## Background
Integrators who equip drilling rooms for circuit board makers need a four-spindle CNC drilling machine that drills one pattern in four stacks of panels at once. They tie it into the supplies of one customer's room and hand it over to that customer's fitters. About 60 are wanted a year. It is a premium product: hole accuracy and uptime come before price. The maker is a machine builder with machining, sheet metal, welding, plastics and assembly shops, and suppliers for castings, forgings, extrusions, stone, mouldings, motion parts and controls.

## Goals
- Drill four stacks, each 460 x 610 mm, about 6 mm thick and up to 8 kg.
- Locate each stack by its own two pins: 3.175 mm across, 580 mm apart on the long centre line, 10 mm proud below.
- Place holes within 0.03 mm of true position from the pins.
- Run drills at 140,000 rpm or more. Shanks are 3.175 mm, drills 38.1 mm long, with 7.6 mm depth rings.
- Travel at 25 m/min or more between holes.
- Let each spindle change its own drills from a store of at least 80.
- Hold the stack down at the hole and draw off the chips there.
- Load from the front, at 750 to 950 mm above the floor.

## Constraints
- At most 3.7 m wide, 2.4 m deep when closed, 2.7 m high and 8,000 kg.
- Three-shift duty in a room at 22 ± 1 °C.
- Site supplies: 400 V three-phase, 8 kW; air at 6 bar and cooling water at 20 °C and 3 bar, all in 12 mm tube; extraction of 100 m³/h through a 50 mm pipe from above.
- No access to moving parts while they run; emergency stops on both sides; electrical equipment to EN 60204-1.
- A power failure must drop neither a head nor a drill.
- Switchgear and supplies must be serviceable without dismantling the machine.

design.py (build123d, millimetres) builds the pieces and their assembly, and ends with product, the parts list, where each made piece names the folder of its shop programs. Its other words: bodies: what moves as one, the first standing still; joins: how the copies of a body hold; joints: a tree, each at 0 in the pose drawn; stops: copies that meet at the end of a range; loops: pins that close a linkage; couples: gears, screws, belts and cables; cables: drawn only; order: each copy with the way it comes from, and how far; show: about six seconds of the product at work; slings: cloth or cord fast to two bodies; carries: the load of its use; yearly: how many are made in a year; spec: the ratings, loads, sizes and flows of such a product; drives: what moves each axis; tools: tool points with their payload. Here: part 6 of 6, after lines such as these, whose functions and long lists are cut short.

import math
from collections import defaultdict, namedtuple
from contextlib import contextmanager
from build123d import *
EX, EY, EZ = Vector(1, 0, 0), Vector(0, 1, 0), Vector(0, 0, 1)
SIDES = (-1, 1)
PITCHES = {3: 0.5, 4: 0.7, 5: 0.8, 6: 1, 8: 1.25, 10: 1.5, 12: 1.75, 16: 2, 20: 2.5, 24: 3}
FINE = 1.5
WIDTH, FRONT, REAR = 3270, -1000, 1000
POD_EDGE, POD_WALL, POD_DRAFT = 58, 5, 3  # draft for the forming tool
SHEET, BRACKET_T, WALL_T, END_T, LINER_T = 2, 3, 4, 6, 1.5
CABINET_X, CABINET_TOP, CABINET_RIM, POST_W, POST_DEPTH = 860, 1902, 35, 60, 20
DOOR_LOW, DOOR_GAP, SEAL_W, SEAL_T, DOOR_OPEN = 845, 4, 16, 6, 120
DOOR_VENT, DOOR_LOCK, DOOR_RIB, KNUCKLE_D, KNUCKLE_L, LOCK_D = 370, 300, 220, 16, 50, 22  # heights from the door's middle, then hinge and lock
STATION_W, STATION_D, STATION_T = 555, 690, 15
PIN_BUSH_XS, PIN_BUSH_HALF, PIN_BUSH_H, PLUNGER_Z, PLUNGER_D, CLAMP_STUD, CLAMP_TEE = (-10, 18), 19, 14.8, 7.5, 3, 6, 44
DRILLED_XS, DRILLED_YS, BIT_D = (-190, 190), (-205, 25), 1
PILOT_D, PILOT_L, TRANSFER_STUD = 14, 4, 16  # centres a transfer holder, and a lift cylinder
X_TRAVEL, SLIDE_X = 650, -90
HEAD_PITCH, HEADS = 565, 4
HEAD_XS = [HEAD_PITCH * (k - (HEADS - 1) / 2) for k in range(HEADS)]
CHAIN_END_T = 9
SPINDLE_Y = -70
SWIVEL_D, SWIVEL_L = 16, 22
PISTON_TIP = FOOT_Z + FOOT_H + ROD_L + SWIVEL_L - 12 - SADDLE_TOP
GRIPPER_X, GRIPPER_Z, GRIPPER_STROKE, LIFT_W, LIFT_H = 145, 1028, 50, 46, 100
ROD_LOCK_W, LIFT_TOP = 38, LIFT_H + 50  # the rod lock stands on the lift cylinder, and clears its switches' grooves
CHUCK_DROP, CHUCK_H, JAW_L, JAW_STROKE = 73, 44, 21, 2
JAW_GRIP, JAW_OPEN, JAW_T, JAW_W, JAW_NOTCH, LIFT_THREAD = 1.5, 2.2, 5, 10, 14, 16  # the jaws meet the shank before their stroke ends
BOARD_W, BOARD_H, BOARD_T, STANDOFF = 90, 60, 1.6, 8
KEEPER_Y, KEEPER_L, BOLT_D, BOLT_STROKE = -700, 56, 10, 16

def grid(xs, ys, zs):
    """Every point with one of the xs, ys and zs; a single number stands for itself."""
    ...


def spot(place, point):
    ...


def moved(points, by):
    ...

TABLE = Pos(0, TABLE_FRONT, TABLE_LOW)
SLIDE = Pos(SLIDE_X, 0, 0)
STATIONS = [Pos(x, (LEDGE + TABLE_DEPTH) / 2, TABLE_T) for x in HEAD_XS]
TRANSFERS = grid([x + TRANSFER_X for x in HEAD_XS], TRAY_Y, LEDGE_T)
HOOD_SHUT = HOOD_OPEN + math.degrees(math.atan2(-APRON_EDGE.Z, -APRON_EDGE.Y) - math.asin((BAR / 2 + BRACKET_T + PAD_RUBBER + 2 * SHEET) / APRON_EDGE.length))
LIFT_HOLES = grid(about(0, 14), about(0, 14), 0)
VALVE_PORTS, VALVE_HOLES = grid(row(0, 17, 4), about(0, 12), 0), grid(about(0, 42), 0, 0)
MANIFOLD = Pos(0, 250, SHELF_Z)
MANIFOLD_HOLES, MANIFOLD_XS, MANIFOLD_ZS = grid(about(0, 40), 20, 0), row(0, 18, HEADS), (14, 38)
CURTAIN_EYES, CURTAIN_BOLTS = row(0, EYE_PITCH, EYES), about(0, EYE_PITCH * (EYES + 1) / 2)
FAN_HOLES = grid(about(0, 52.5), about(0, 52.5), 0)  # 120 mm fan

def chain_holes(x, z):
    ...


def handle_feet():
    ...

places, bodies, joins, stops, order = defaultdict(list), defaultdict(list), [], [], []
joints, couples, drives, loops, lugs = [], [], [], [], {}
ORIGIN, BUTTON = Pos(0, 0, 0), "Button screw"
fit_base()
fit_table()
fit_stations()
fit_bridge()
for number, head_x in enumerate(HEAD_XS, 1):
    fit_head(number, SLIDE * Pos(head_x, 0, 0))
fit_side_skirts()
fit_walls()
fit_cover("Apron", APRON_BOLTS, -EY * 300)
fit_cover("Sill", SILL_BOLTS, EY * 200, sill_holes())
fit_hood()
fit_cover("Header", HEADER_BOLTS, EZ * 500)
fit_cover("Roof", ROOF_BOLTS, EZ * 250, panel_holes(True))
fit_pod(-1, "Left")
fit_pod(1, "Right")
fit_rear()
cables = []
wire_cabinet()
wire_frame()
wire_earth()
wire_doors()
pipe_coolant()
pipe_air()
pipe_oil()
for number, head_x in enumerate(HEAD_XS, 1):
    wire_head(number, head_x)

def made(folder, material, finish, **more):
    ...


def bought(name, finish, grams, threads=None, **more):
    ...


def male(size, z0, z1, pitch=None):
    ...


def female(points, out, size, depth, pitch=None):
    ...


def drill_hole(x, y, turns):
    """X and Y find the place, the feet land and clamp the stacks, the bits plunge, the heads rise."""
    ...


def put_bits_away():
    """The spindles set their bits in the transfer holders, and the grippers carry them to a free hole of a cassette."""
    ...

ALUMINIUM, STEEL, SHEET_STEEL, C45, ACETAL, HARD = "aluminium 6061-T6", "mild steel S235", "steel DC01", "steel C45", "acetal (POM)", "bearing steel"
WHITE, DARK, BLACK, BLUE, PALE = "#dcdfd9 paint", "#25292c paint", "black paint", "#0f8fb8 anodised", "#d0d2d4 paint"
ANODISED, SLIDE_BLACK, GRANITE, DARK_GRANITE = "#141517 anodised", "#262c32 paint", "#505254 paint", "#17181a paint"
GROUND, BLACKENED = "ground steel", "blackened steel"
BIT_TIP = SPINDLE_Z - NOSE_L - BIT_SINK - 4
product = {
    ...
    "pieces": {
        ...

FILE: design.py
        "Table": made("table", ALUMINIUM, ANODISED, threads=female(moved(TRANSFERS, -EZ * (PILOT_L + 1)), EZ, 8, TRANSFER_STUD + 1 - PILOT_L)),
        "Cross-slide": made("slide", ALUMINIUM, SLIDE_BLACK),
        "Shelf": made("shelf", "aluminium 5052-H32", SLIDE_BLACK),
        "Shelf rib": made("shelf_rib", ALUMINIUM, SLIDE_BLACK),
        "Valve plate": made("valve_plate", "aluminium 5052-H32", SLIDE_BLACK),
        "Tube holder": bought("tube holder for two 8 mm tubes", "black plastic", 11),
        "Cassette tray": made("tray", ALUMINIUM, ANODISED),
        "Limit switch": bought("inductive limit switch, 5 mm on all metals, 24 V, normally closed", "black plastic", 45),
        "Hood switch": bought("inductive safety switch, side sensing, 5 mm, 24 V, two channels", "grey plastic", 25),
        "Guard lock": bought("bistable solenoid actuator, guard lock with coded sensor and bolt monitor, two channels, 24 V, holds 2 kN", "red plastic", 260),
        "Guard bolt": bought("bistable solenoid actuator, guard lock with coded sensor and bolt monitor, two channels, 24 V, holds 2 kN", "stainless steel", 50),
        "Y cable carrier": bought("energy chain 25 x 66, radius 32, end bracket with steel bushes", "black plastic", 600, material="PA6"),
        "Y carrier end": bought("energy chain 25 x 66, radius 32, end bracket with steel bushes", "black plastic", 25, female(chain_holes(0, CHAIN_END_T), EZ, 5, CHAIN_END_T), material="PA6"),
        "Left cable carrier": bought("energy chain 45 x 186, radius 75, end bracket with steel bushes, left", "dark grey plastic", 1700, material="PA6"),
        "Left carrier end": bought("energy chain 45 x 186, radius 75, end bracket with steel bushes, left", "dark grey plastic", 60, female(chain_holes(0, CHAIN_END_T), EZ, 5, CHAIN_END_T), material="PA6"),
        "Right cable carrier": bought("energy chain 45 x 186, radius 75, end bracket with steel bushes, right", "dark grey plastic", 1700, material="PA6"),
        "Right carrier end": bought("energy chain 45 x 186, radius 75, end bracket with steel bushes, right", "dark grey plastic", 60, female(chain_holes(0, CHAIN_END_T), EZ, 5, CHAIN_END_T), material="PA6"),
        "Reader hanger": made("reader_hanger", SHEET_STEEL, BLACK),
        "Carrier hanger": made("carrier_hanger", SHEET_STEEL, BLACK),
        "Bellows frame": made("bellows_frame", SHEET_STEEL, BLACK),
        "Front support": made("front_support", SHEET_STEEL, BLACK),
        "Rear support": made("rear_support", SHEET_STEEL, BLACK),
        "Reader link": made("reader_link", SHEET_STEEL, BLACK),
        "Front bellows": bought("pleated way cover, coated fabric with a stiffener in each fold, 880 wide, 150 to 1200 long, front", "#3a3c3e plastic", 1600, material="fabric"),
        "Rear bellows": bought("pleated way cover, coated fabric with a stiffener in each fold, 880 wide, 150 to 1200 long, rear", "#3a3c3e plastic", 1600, material="fabric"),
        "Bellows runner": bought("self-adhesive nylon wear strip 32 x 3", "black plastic", 160, material="PA6"),
        "Station plate": made("station_plate", "phenolic laminate", "#3f342d plastic"),
        "Pin bush": made("pin_bush", "stainless steel 303", "stainless steel"),
        "Slot bush": made("slot_bush", "stainless steel 303", "stainless steel"),
        "Clamp cylinder": bought("screw-in air clamp, bore 10, stroke 2, spring return, 40 N at 6 bar, with tee for 4 mm tube", "nickel", 25,
                                 [{"male": True, "d": 8, "pitch": PITCHES[8], "from": [PIN_BUSH_XS[1] - CLAMP_STUD, 0, PLUNGER_Z], "to": [PIN_BUSH_XS[1], 0, PLUNGER_Z]}]),
        "Board stack": bought("pinned stack of circuit board panels with entry sheet and backing board", "#55585a paint", 3300, prop=True),
        "White cassette": made("cassette", ACETAL, "#d8d8d2 plastic"),
        "Red cassette": made("cassette", ACETAL, "#e03a22 plastic"),
        "Violet cassette": made("cassette", ACETAL, "#54459c plastic"),
        "Green cassette": made("cassette", ACETAL, "#1fa866 plastic"),
        "Drill bit": bought("carbide board drill 1.0, 3.175 shank, with depth ring", "bright steel", 4),
        "Transfer holder": made("transfer_holder", "stainless steel 303", "stainless steel", threads=male(8, -TRANSFER_STUD, -PILOT_L - 3)),
        "Tool gauge": bought("laser tool gauge for length, diameter and run-out, 24 V", ANODISED, 450),
        "Gauge amplifier": bought("laser tool gauge for length, diameter and run-out, 24 V", "#b8b830 plastic", 30),
        "Coolant manifold": made("manifold", ALUMINIUM, "aluminium"),
        "Coolant fitting": bought("stainless push-in fitting M6 with seal, 8 mm tube", "stainless steel", 9, male(6, -5, 0)),
        "Main fitting": bought("stainless push-in fitting M12 x 1.5 with seal, 12 mm tube", "stainless steel", 38, male(12, -5, 0, FINE)),
        "Valve block": bought("valve island, four solenoid valves 24 V 1 W, one with a pressure regulator, and an unswitched outlet", "#9fb8cc plastic", 420, female(VALVE_HOLES, EZ, 5, 10)),
        "Valve board": made("valve_board", "FR4", "green plastic"),
        "Standoff": bought("hexagon standoff M3 x 8, male and female", "brass", 1.5, male(3, -BRACKET_T, 0) + female([EZ * STANDOFF], EZ, 3, 6)),
        "Dowel": {"bought": "ISO2338 6x24"},
        "Granite dowel": {"bought": "ISO2338 16x50"},
        "Spindle holder": made("spindle_holder", ALUMINIUM, BLUE),
        "Spindle cap": made("spindle_cap", ALUMINIUM, BLUE),
        "Spindle": bought("air-bearing spindle motor, water cooled, 600 W, 160000 rpm, air-opened 3.175 collet, contact sensing", "#1766a8 paint", 2850),
        "Spindle shaft": bought("air-bearing spindle motor, water cooled, 600 W, 160000 rpm, air-opened 3.175 collet, contact sensing", GROUND, 150),
        "Collet": bought("air-bearing spindle motor, water cooled, 600 W, 160000 rpm, air-opened 3.175 collet, contact sensing", GROUND, 1.8, material="spring steel", flexible=True),
        "Rod guide": made("rod_guide", ALUMINIUM, "aluminium"),
        "Rod bush": bought("sintered bronze bush 10 x 14 x 20", "bronze", 10, material="sintered bronze"),
        "Foot rod": made("foot_rod", "stainless steel 303", "stainless steel"),
        "Floating joint": bought("floating joint M6 for an air cylinder", "nickel", 22, male(6, -12, 0) + female([EZ * SWIVEL_L], EZ, 6, 14)),
        "Foot cylinder": bought("round air cylinder 16 x 15, ISO 6432, 121 N at 6 bar", "aluminium", 70, male(16, -16, 0, FINE)),
        "Foot piston": bought("round air cylinder 16 x 15, ISO 6432, 121 N at 6 bar", "chrome", 26, male(6, PISTON_TIP, PISTON_TIP + 16)),
        "Pressure foot": made("pressure_foot", ALUMINIUM, "#e8491d anodised"),
        "Foot insert": made("foot_insert", ACETAL, "#e8491d plastic"),
        "Insert O-ring": bought("O-ring 23 x 1.5, NBR 70", "black rubber", 0.2, material="rubber NBR"),
        "Vacuum elbow": made("elbow", "stainless steel 304", "stainless steel"),
        "Hose cuff": bought("push-on rubber cuff for a 20 mm suction hose", "#e2ddc0 rubber", 10, material="rubber"),
        "Lift cylinder": bought("compact air cylinder 25 x 50, non-rotating through rod, 247 N at 6 bar, with rod lock at the top, shut by a spring below 3 bar, holds 200 N", "aluminium", 520, female(LIFT_HOLES, -EZ, 5, 13)),
        "Lift rod": bought("compact air cylinder 25 x 50, non-rotating through rod, 247 N at 6 bar, with rod lock at the top, shut by a spring below 3 bar, holds 200 N", "chrome", 180, male(8, -CHUCK_DROP - 10, LIFT_THREAD - CHUCK_DROP - 10) + male(8, LIFT_TOP + GRIPPER_STROKE, LIFT_TOP + GRIPPER_STROKE + 10)),
        "Cylinder switch": bought("clip-in reed switch for a 4 mm cylinder groove, 24 V", "black plastic", 2),
        "Jam nut": {"bought": "ISO4035 M8"},
        "Stop nut": made("stop_nut", "stainless steel 303", "stainless steel"),
        "Tool gripper": bought("pneumatic rack and pinion gripper actuator, two jaws, spring closed, 17 N", "grey steel", 140, female([Vector()], EZ, 8, 12)),
        "Gripper jaw": bought("pneumatic rack and pinion gripper actuator, two jaws, spring closed, 17 N", BLACKENED, 25),
        "Left pod": made("left_pod", "ABS", WHITE),
        "Right pod": made("right_pod", "ABS", WHITE),
        "Pod block": made("pod_block", ALUMINIUM, "aluminium"),
        "Pod hatch": made("pod_hatch", "ABS", WHITE),
        "Hatch nut": bought("knurled press-in flange nut M5 for plastics", "brass", 4, female([EZ * -1.5], -EZ, 5, POD_WALL + 1.3)),
        "Left liner": made("left_liner", SHEET_STEEL, WHITE),
        "Right liner": made("right_liner", SHEET_STEEL, WHITE),
        "Apron": made("apron", SHEET_STEEL, WHITE),
        "Header": made("header", SHEET_STEEL, WHITE),
        "Roof": made("roof", SHEET_STEEL, WHITE),
        "Sill": made("sill", SHEET_STEEL, WHITE),
        "Rear panel": made("rear_panel", SHEET_STEEL, WHITE),
        "Door rib": made("door_rib", SHEET_STEEL, WHITE),
        "Door seal": bought("self-adhesive foam seal 16 x 6", "black rubber", 55, material="foam"),
        "Left frame knuckle": bought("weld-on lift-off hinge 100 x 16 with stop, left", WHITE, 115, material=STEEL),
        "Left door knuckle": bought("weld-on lift-off hinge 100 x 16 with stop, left", WHITE, 200, material=STEEL),
        "Right frame knuckle": bought("weld-on lift-off hinge 100 x 16 with stop, right", WHITE, 115, material=STEEL),
        "Right door knuckle": bought("weld-on lift-off hinge 100 x 16 with stop, right", WHITE, 200, material=STEEL),
        "Lock barrel": bought("quarter-turn cabinet lock, 8 mm square key", "chrome", 40, male(LOCK_D, -16, 0, FINE)),
        "Lock cam": bought("quarter-turn cabinet lock, 8 mm square key", "chrome", 28, female([EZ * (-DOOR_GAP - POST_DEPTH - 3.8)], -EZ, 5, 12)),
        "Lock tongue": bought("cam tongue 45 for a quarter-turn lock", "zinc steel", 30),
        "Air filter": bought("filter grille with mat for a 120 mm fan, IP54", "light grey plastic", 70),
        "Filter nut": {"bought": "ISO4032 M4"},
        "Bay cover": made("bay_cover", SHEET_STEEL, WHITE),
        "Cheek": made("cheek", STEEL, WHITE),
        "Doubler": made("doubler", STEEL, WHITE),
        "Rear wall": made("rear_wall", STEEL, WHITE),
        "Wall foot": made("wall_foot", STEEL, WHITE),
        "Edge angle": made("edge_angle", STEEL, WHITE),
        "Window angle": made("window_angle", STEEL, WHITE),
        "Apron end": made("apron_end", STEEL, WHITE),
        "Header end": made("header_end", STEEL, WHITE),
        "Roof end": made("roof_end", STEEL, WHITE),
        "Sill end": made("sill_end", STEEL, WHITE),
        "Bulkhead": made("bulkhead", STEEL, BLACK),
        "Cabinet floor": made("cabinet_floor", SHEET_STEEL, BLACK),
        "Cabinet lid": made("cabinet_lid", SHEET_STEEL, BLACK),
        "Cabinet post": made("cabinet_post", SHEET_STEEL, BLACK),
        "Left cabinet side": made("left_cabinet_side", SHEET_STEEL, BLACK),
        "Right cabinet side": made("right_cabinet_side", SHEET_STEEL, BLACK),
        "Side entry": bought("rubber cable entry with sealing lips for a slot 110 x 50 x 2", "black rubber", 16, material="rubber"),
        "Mains gland": bought("cable gland M25 x 1.5", "grey plastic", 16, male(25, -10, 0, FINE)),
        "Mains gland nut": bought("gland lock nut M25 x 1.5", "grey plastic", 3, female([Vector()], -EZ, 25, 6, FINE)),
        "Data gland": bought("cable gland M12 x 1.5", "grey plastic", 5, male(12, -10, 0, FINE)),
        "Data gland nut": bought("gland lock nut M12 x 1.5", "grey plastic", 1, female([Vector()], -EZ, 12, 5, FINE)),
        "Duct end": made("duct_end", STEEL, BLACK),
        "Hose stub": made("hose_stub", STEEL, BLACK),
        "Duct outlet": made("duct_outlet", STEEL, BLACK),
        "Vacuum duct": made("duct", STEEL, BLACK),
        "Duct bar": made("duct_bar", STEEL, BLACK),
        "Duct plug": bought("rubber plug for a 40 mm bore", "black rubber", 30, material="rubber"),
        "Fan": bought("fan 120 x 38, 24 V 6 W", "black plastic", 250, female(FAN_HOLES, EZ, 4, 12)),
        "Z servo drive": bought("servo drive 400 V 750 W, 8 A peak, safe brake output, safe stop 1 and torque off", "dark grey plastic", 1600),
        "Spindle inverter": bought("spindle inverter 400 V 1.5 kVA, 3000 Hz, braking resistor, safe stop 1 and torque off", "grey plastic", 2200),
        "XY servo drive": bought("servo drive 400 V 3.5 kW, 28 A peak, braking resistor, safe stop 1 and torque off", "dark grey plastic", 3900),
        "Motion controller": bought("six-axis motion controller with inputs and outputs, 24 V 30 W", "grey plastic", 2800),
        "Power supply": bought("power supply 400 V to 24 V 480 W, with input fuses", "light grey plastic", 1500),
        "Main breaker": bought("three-pole circuit breaker 400 V 25 A", "light grey plastic", 700),
        "Line filter": bought("three-phase line filter 400 V 30 A", "light grey plastic", 1400),
        "Contactor": bought("contactor 400 V 32 A, 24 V coil", "grey plastic", 550),
        "Safety relay": bought("modular two-channel safety relay with delayed outputs and standstill inputs, 24 V", "yellow plastic", 600),
        "Mains terminals": bought("fused terminal block set 400 V 32 A, with earth", "grey plastic", 600),
        "Control terminals": bought("fused terminal block set 24 V 20 A", "blue plastic", 450),
        "Air service unit": bought("lockable shut-off valve, air filter, dryer and regulator with pressure switch, 6 bar", "light grey plastic", 2600),
        "Dump valve": bought("monitored two-channel dump and soft-start air valve, 24 V 4 W", "grey plastic", 1400),
        "Clamp valve": bought("bistable 3/2 air valve, 24 V 1 W", "grey plastic", 250),
        "Oil pump": bought("central lubrication pump with tank and level switch, 24 V 20 W", "light grey plastic", 2200),
        "Trunking": bought("slotted wiring trunking 100 x 110", "grey plastic", 580),
        "Mains inlet": bought("panel inlet IEC 60309, 400 V 32 A, five poles, with back cover", "red plastic", 250),
        "Data socket": bought("panel socket RJ45", "black plastic", 30),
        "Air inlet": bought("flanged bulkhead coupling, 12 mm air tube", "brass", 90),
        "Coolant inlet": bought("flanged bulkhead coupling, 12 mm coolant feed", "brass", 90),
        "Coolant outlet": bought("flanged bulkhead coupling, 12 mm coolant return", "brass", 90),
        "Work light": bought("LED machine lamp 24 V 18 W", "white plastic", 450),
        "Light curtain": bought("safety light curtain bar, eight beams, 24 V", "#d8b020 paint", 400, female(grid(CURTAIN_BOLTS, 0, 0), EZ, 8, 12)),
        "Emergency stop body": bought("emergency stop mushroom switch with 62 mm yellow collar, 24 V, 2 NC", "yellow plastic", 45, male(22, -20, 0, FINE)),
        "Emergency stop head": bought("emergency stop mushroom switch with 62 mm yellow collar, 24 V, 2 NC", "red plastic", 12),
        "Stop button body": bought("push button 22 mm, 1 NC, with collar", "#e6dfc0 plastic", 45, male(22, -20, 0, FINE)),
        "Stop button head": bought("push button 22 mm, 1 NC, with collar", "red plastic", 12),
        "Start button body": bought("push button 22 mm, 1 NO, with collar", "#e6dfc0 plastic", 45, male(22, -20, 0, FINE)),
        "Start button head": bought("push button 22 mm, 1 NO, with collar", "green plastic", 12),
        "Panel nut": bought("panel nut M22 x 1.5", "grey plastic", 4, female([Vector()], -EZ, 22, 6, FINE)),
        "Tower pole": bought("signal tower, three LED lamps, 24 V 5 W", "light grey plastic", 300, male(22, -20, 0, FINE)),
        "Green lamp": bought("signal tower, three LED lamps, 24 V 5 W", "#19e06a plastic", 70),
        "Amber lamp": bought("signal tower, three LED lamps, 24 V 5 W", "#f0c020 plastic", 70),
        "Red lamp": bought("signal tower, three LED lamps, 24 V 5 W", "#c82820 plastic", 70),
        "Window": made("window", "PC", "clear"),
        "Hood pane": made("hood_pane", "PC", "clear"),
        "Window bar": made("window_bar", "aluminium 6063-T6", "aluminium"),
        "Rear bar": made("rear_bar", "aluminium 6063-T6", "aluminium"),
        "Front bar": made("front_bar", "aluminium 6063-T6", "aluminium"),
        "Side bar": made("side_bar", "aluminium 6063-T6", "aluminium"),
        "Slot nut": bought("T-slot nut for profile, slot 8, M5", "zinc steel", 7, female([Vector(0, 0, -2.2)], EZ, 5, 5.2)),
        "Corner plate": made("corner_plate", STEEL, "zinc steel"),
        "Hinge plate": made("hinge_plate", "structural steel S355", "zinc steel"),
        "Keeper": made("keeper", "structural steel S355", "zinc steel"),
        "Crank": made("crank", "structural steel S355", "zinc steel"),
        "Hood shaft": made("hood_shaft", C45, BLACKENED),
        "Long post": made("long_post", C45, BLACKENED),
        "Stop sleeve": bought("rubber buffer sleeve 30 x 46 x 44", "black rubber", 50, material="rubber"),
        "Short post": made("short_post", C45, BLACKENED),
        "Hood bearing": made("hood_bearing", "brass C360", "brass"),
        "Hood pad": made("hood_pad", "rubber", "black rubber"),
        "Gas spring tube": bought("gas spring 8/18 with 12 mm eyes, stroke 150, 395 long, 700 N, low progression, oil-damped both ways", BLACK, 133),
        "Gas spring rod": bought("gas spring 8/18 with 12 mm eyes, stroke 150, 395 long, 700 N, low progression, oil-damped both ways", "chrome", 95),
        "Handle": bought("bow handle 160, M6", "black plastic", 90, female(handle_feet(), -EZ, 6, 14)),
        "Tie rod": {"bought": "ROD M20x950"},
        "Tie washer": {"bought": "ISO7089 M20"},
        "Tie nut": {"bought": "ISO4032 M20"},
        "Washer": {"bought": "ISO7089 M8"},
        "Narrow grommet": bought("rubber grommet for a hole 18 x 3", "black rubber", 1.4, material="rubber"),
        "Wide grommet": bought("rubber grommet for a hole 44 x 3", "black rubber", 3.5, material="rubber"),
        "Wall grommet": bought("rubber grommet for a hole 70 x 4", "black rubber", 6.5, material="rubber"),
        "Panel gasket": bought("flat rubber gasket 22 x 40", "black rubber", 1, material="rubber"),
        "Weld nut": bought("weld nut M5 with round base 18", WHITE, 3, female([Vector()], -EZ, 5, 7), material=STEEL),
        "Mount nut": {"bought": "ISO4032 M24"},
        "Earth nut": {"bought": "ISO4032 M6"},
        "Earth lug": bought("angled earth ring terminal M6, 4 mm2", "brass", 4, material="copper"),
        "Main switch": bought("lockable rotary isolator switch, three poles, 400 V 32 A, with back cover", "red plastic", 160),
        "Long slot grommet": bought("rubber cable entry with sealing lips for a slot 150 x 50 x 5", "black rubber", 55, material="rubber"),
        "Short slot grommet": bought("rubber grommet strip for a slot 110 x 50 x 5", "black rubber", 8, material="rubber"),
        "Large washer": bought("extra large washer ISO 7094 M8", "zinc steel", 13),
        "Pane washer": bought("large washer ISO 7093 M5", "zinc steel", 1.5),
        **{name: {"bought": f"ISO4762 {name.split()[-1]}"} for name in places if name.startswith("Screw M")},
        **{name: {"bought": f"ISO7380 {name.split()[-1]}"} for name in places if name.startswith(BUTTON)},
    },
    "bodies": bodies,
    "joins": joins,
    "joints": joints,
    "stops": stops,
    "loops": loops,
    "couples": couples,
    "drives": drives,
    "tools": [{"on": f"Spindle shaft-{n}", "at": [SLIDE_X + x, SPINDLE_Y, BIT_TIP], "payload_kg": 0.02} for n, x in enumerate(HEAD_XS, 1)]
    + [{"on": f"Station plate-{n}", "at": spot(TABLE * station, EZ * STATION_T), "payload_kg": 8} for n, station in enumerate(STATIONS, 1)],
    "slings": [["Front bellows-1", "frame", "table"], ["Rear bellows-1", "frame", "table"]],
    # 400 V, three phases, 25 A: mains inlet, main switch, breaker, line filter, two contactors in series, fused mains terminals.
    #   The terminals feed the X and Y drives (28 A peak), four Z drives (8 A peak) and four spindle inverters (2.2 A).
    # Earth: the mains cable's earth core ends on the mains terminals. A 4 mm2 wire goes to the stand, the cabinet, each of its doors,
    #   and each end of apron, header, roof and sill, where its screw also bonds the wall. The motor cables' earth cores bond the slide.
    # 24 V, 20 A: power supply, fed ahead of the contactors, to the fused control terminals.
    #   These feed the controller, safety relay, fans, work light, signal tower and the start and stop buttons.
    # X and Y servos: an 11 mm power and a 7 mm encoder cable each from their drive.
    #   A 4 mm cable runs from each scale's reading head to its drive, through the right X carrier and through the Y carrier.
    # Z servos: a 9 mm cable with motor and brake cores, a 6 mm encoder and a 4 mm scale cable from each Z drive, through the X carriers.
    #   The scale cable goes on from its holder in a bow to the reading head on the saddle.
    # Spindles: an 8 mm cable with motor, speed, thermistor and contact cores from each inverter, through the X carriers.
    #   A bit that touches the entry sheet late or not at all is broken, and the controller changes it.
    # Valves for foot, collet, gripper and jaw: a 5 mm cable from the controller to each head's valve board, and on to its valve block.
    #   It brings back the lift cylinder's two switches; X and Y move only while all four grippers are up.
    # Limit switches, tool gauges, air pressure switch, clamp valve and oil pump: a cable each to the controller, the gauges' through the Y carrier.
    # Each drive and inverter: a 6 mm cable from the controller for commands and logic supply, and a 5 mm cable from the safety relay
    #   for two channels of safe torque off, the standstill report and, on Z, the brake's 24 V.
    # Both emergency stops, the guard lock, the hood switch and both curtain bars go to the safety relay, which reports to the controller.
    #   Axes, spindles and working air are live only while the hood is down and the lock's bolt stands in its keeper.
    #   With the hood open only the pin clamps can be switched, and only while the curtain is clear. With the hood down the curtain is not read.
    # Air, 6 bar: inlet, service unit, dump valve, valve blocks. Vented, collets and jaws stay shut by their springs, and the rod locks,
    #   which the unswitched outlets feed, hold the grippers at any height.
    #   Pin clamps and bearing air branch off ahead of the dump valve; the pressure switch holds the spindles off without air.
    # Oil: pump, a distributor on slide and table, every X and Y block and nut. The Z blocks and nuts are greased at their nipples.
    # Coolant: inlet, manifold, spindles, manifold, outlet. Chips: feet, hoses, a pipe for each head, outlet.
    "cables": cables,
    "order": order,
    "carries": [{"on": [f"Station plate-{n}"], "newtons": 320} for n in range(1, HEADS + 1)],  # a stack and a foot
    "spec": {"grams": 7000000, "size": [WIDTH, None, None], "volts": 400, "watts": 8000,
             "flows": [{"of": "water", "bar": 3, "bore": 3, "in": spot(SLIDE * MANIFOLD, (side * 70, 0, z)), "out": spot(SLIDE * MANIFOLD, (-side * MANIFOLD_XS[-1], -30, z))}
                       for side, z in zip(SIDES, MANIFOLD_ZS)]},
    "show": [
        {"move": {"hood": HOOD_SHUT}, "seconds": 1},
        {"move": {"guard bolt": BOLT_STROKE}, "seconds": 0.2},
        *drill_hole(DRILLED_XS[0], DRILLED_YS[1], 0),
        *drill_hole(DRILLED_XS[1], DRILLED_YS[0], 8),
        *put_bits_away(),
        {"move": {"x": 0, "y": 0}, "seconds": 0.6},
        {"move": {"guard bolt": 0}, "seconds": 0.2},
        {"move": {"hood": 0}, "seconds": 1},
    ],
}
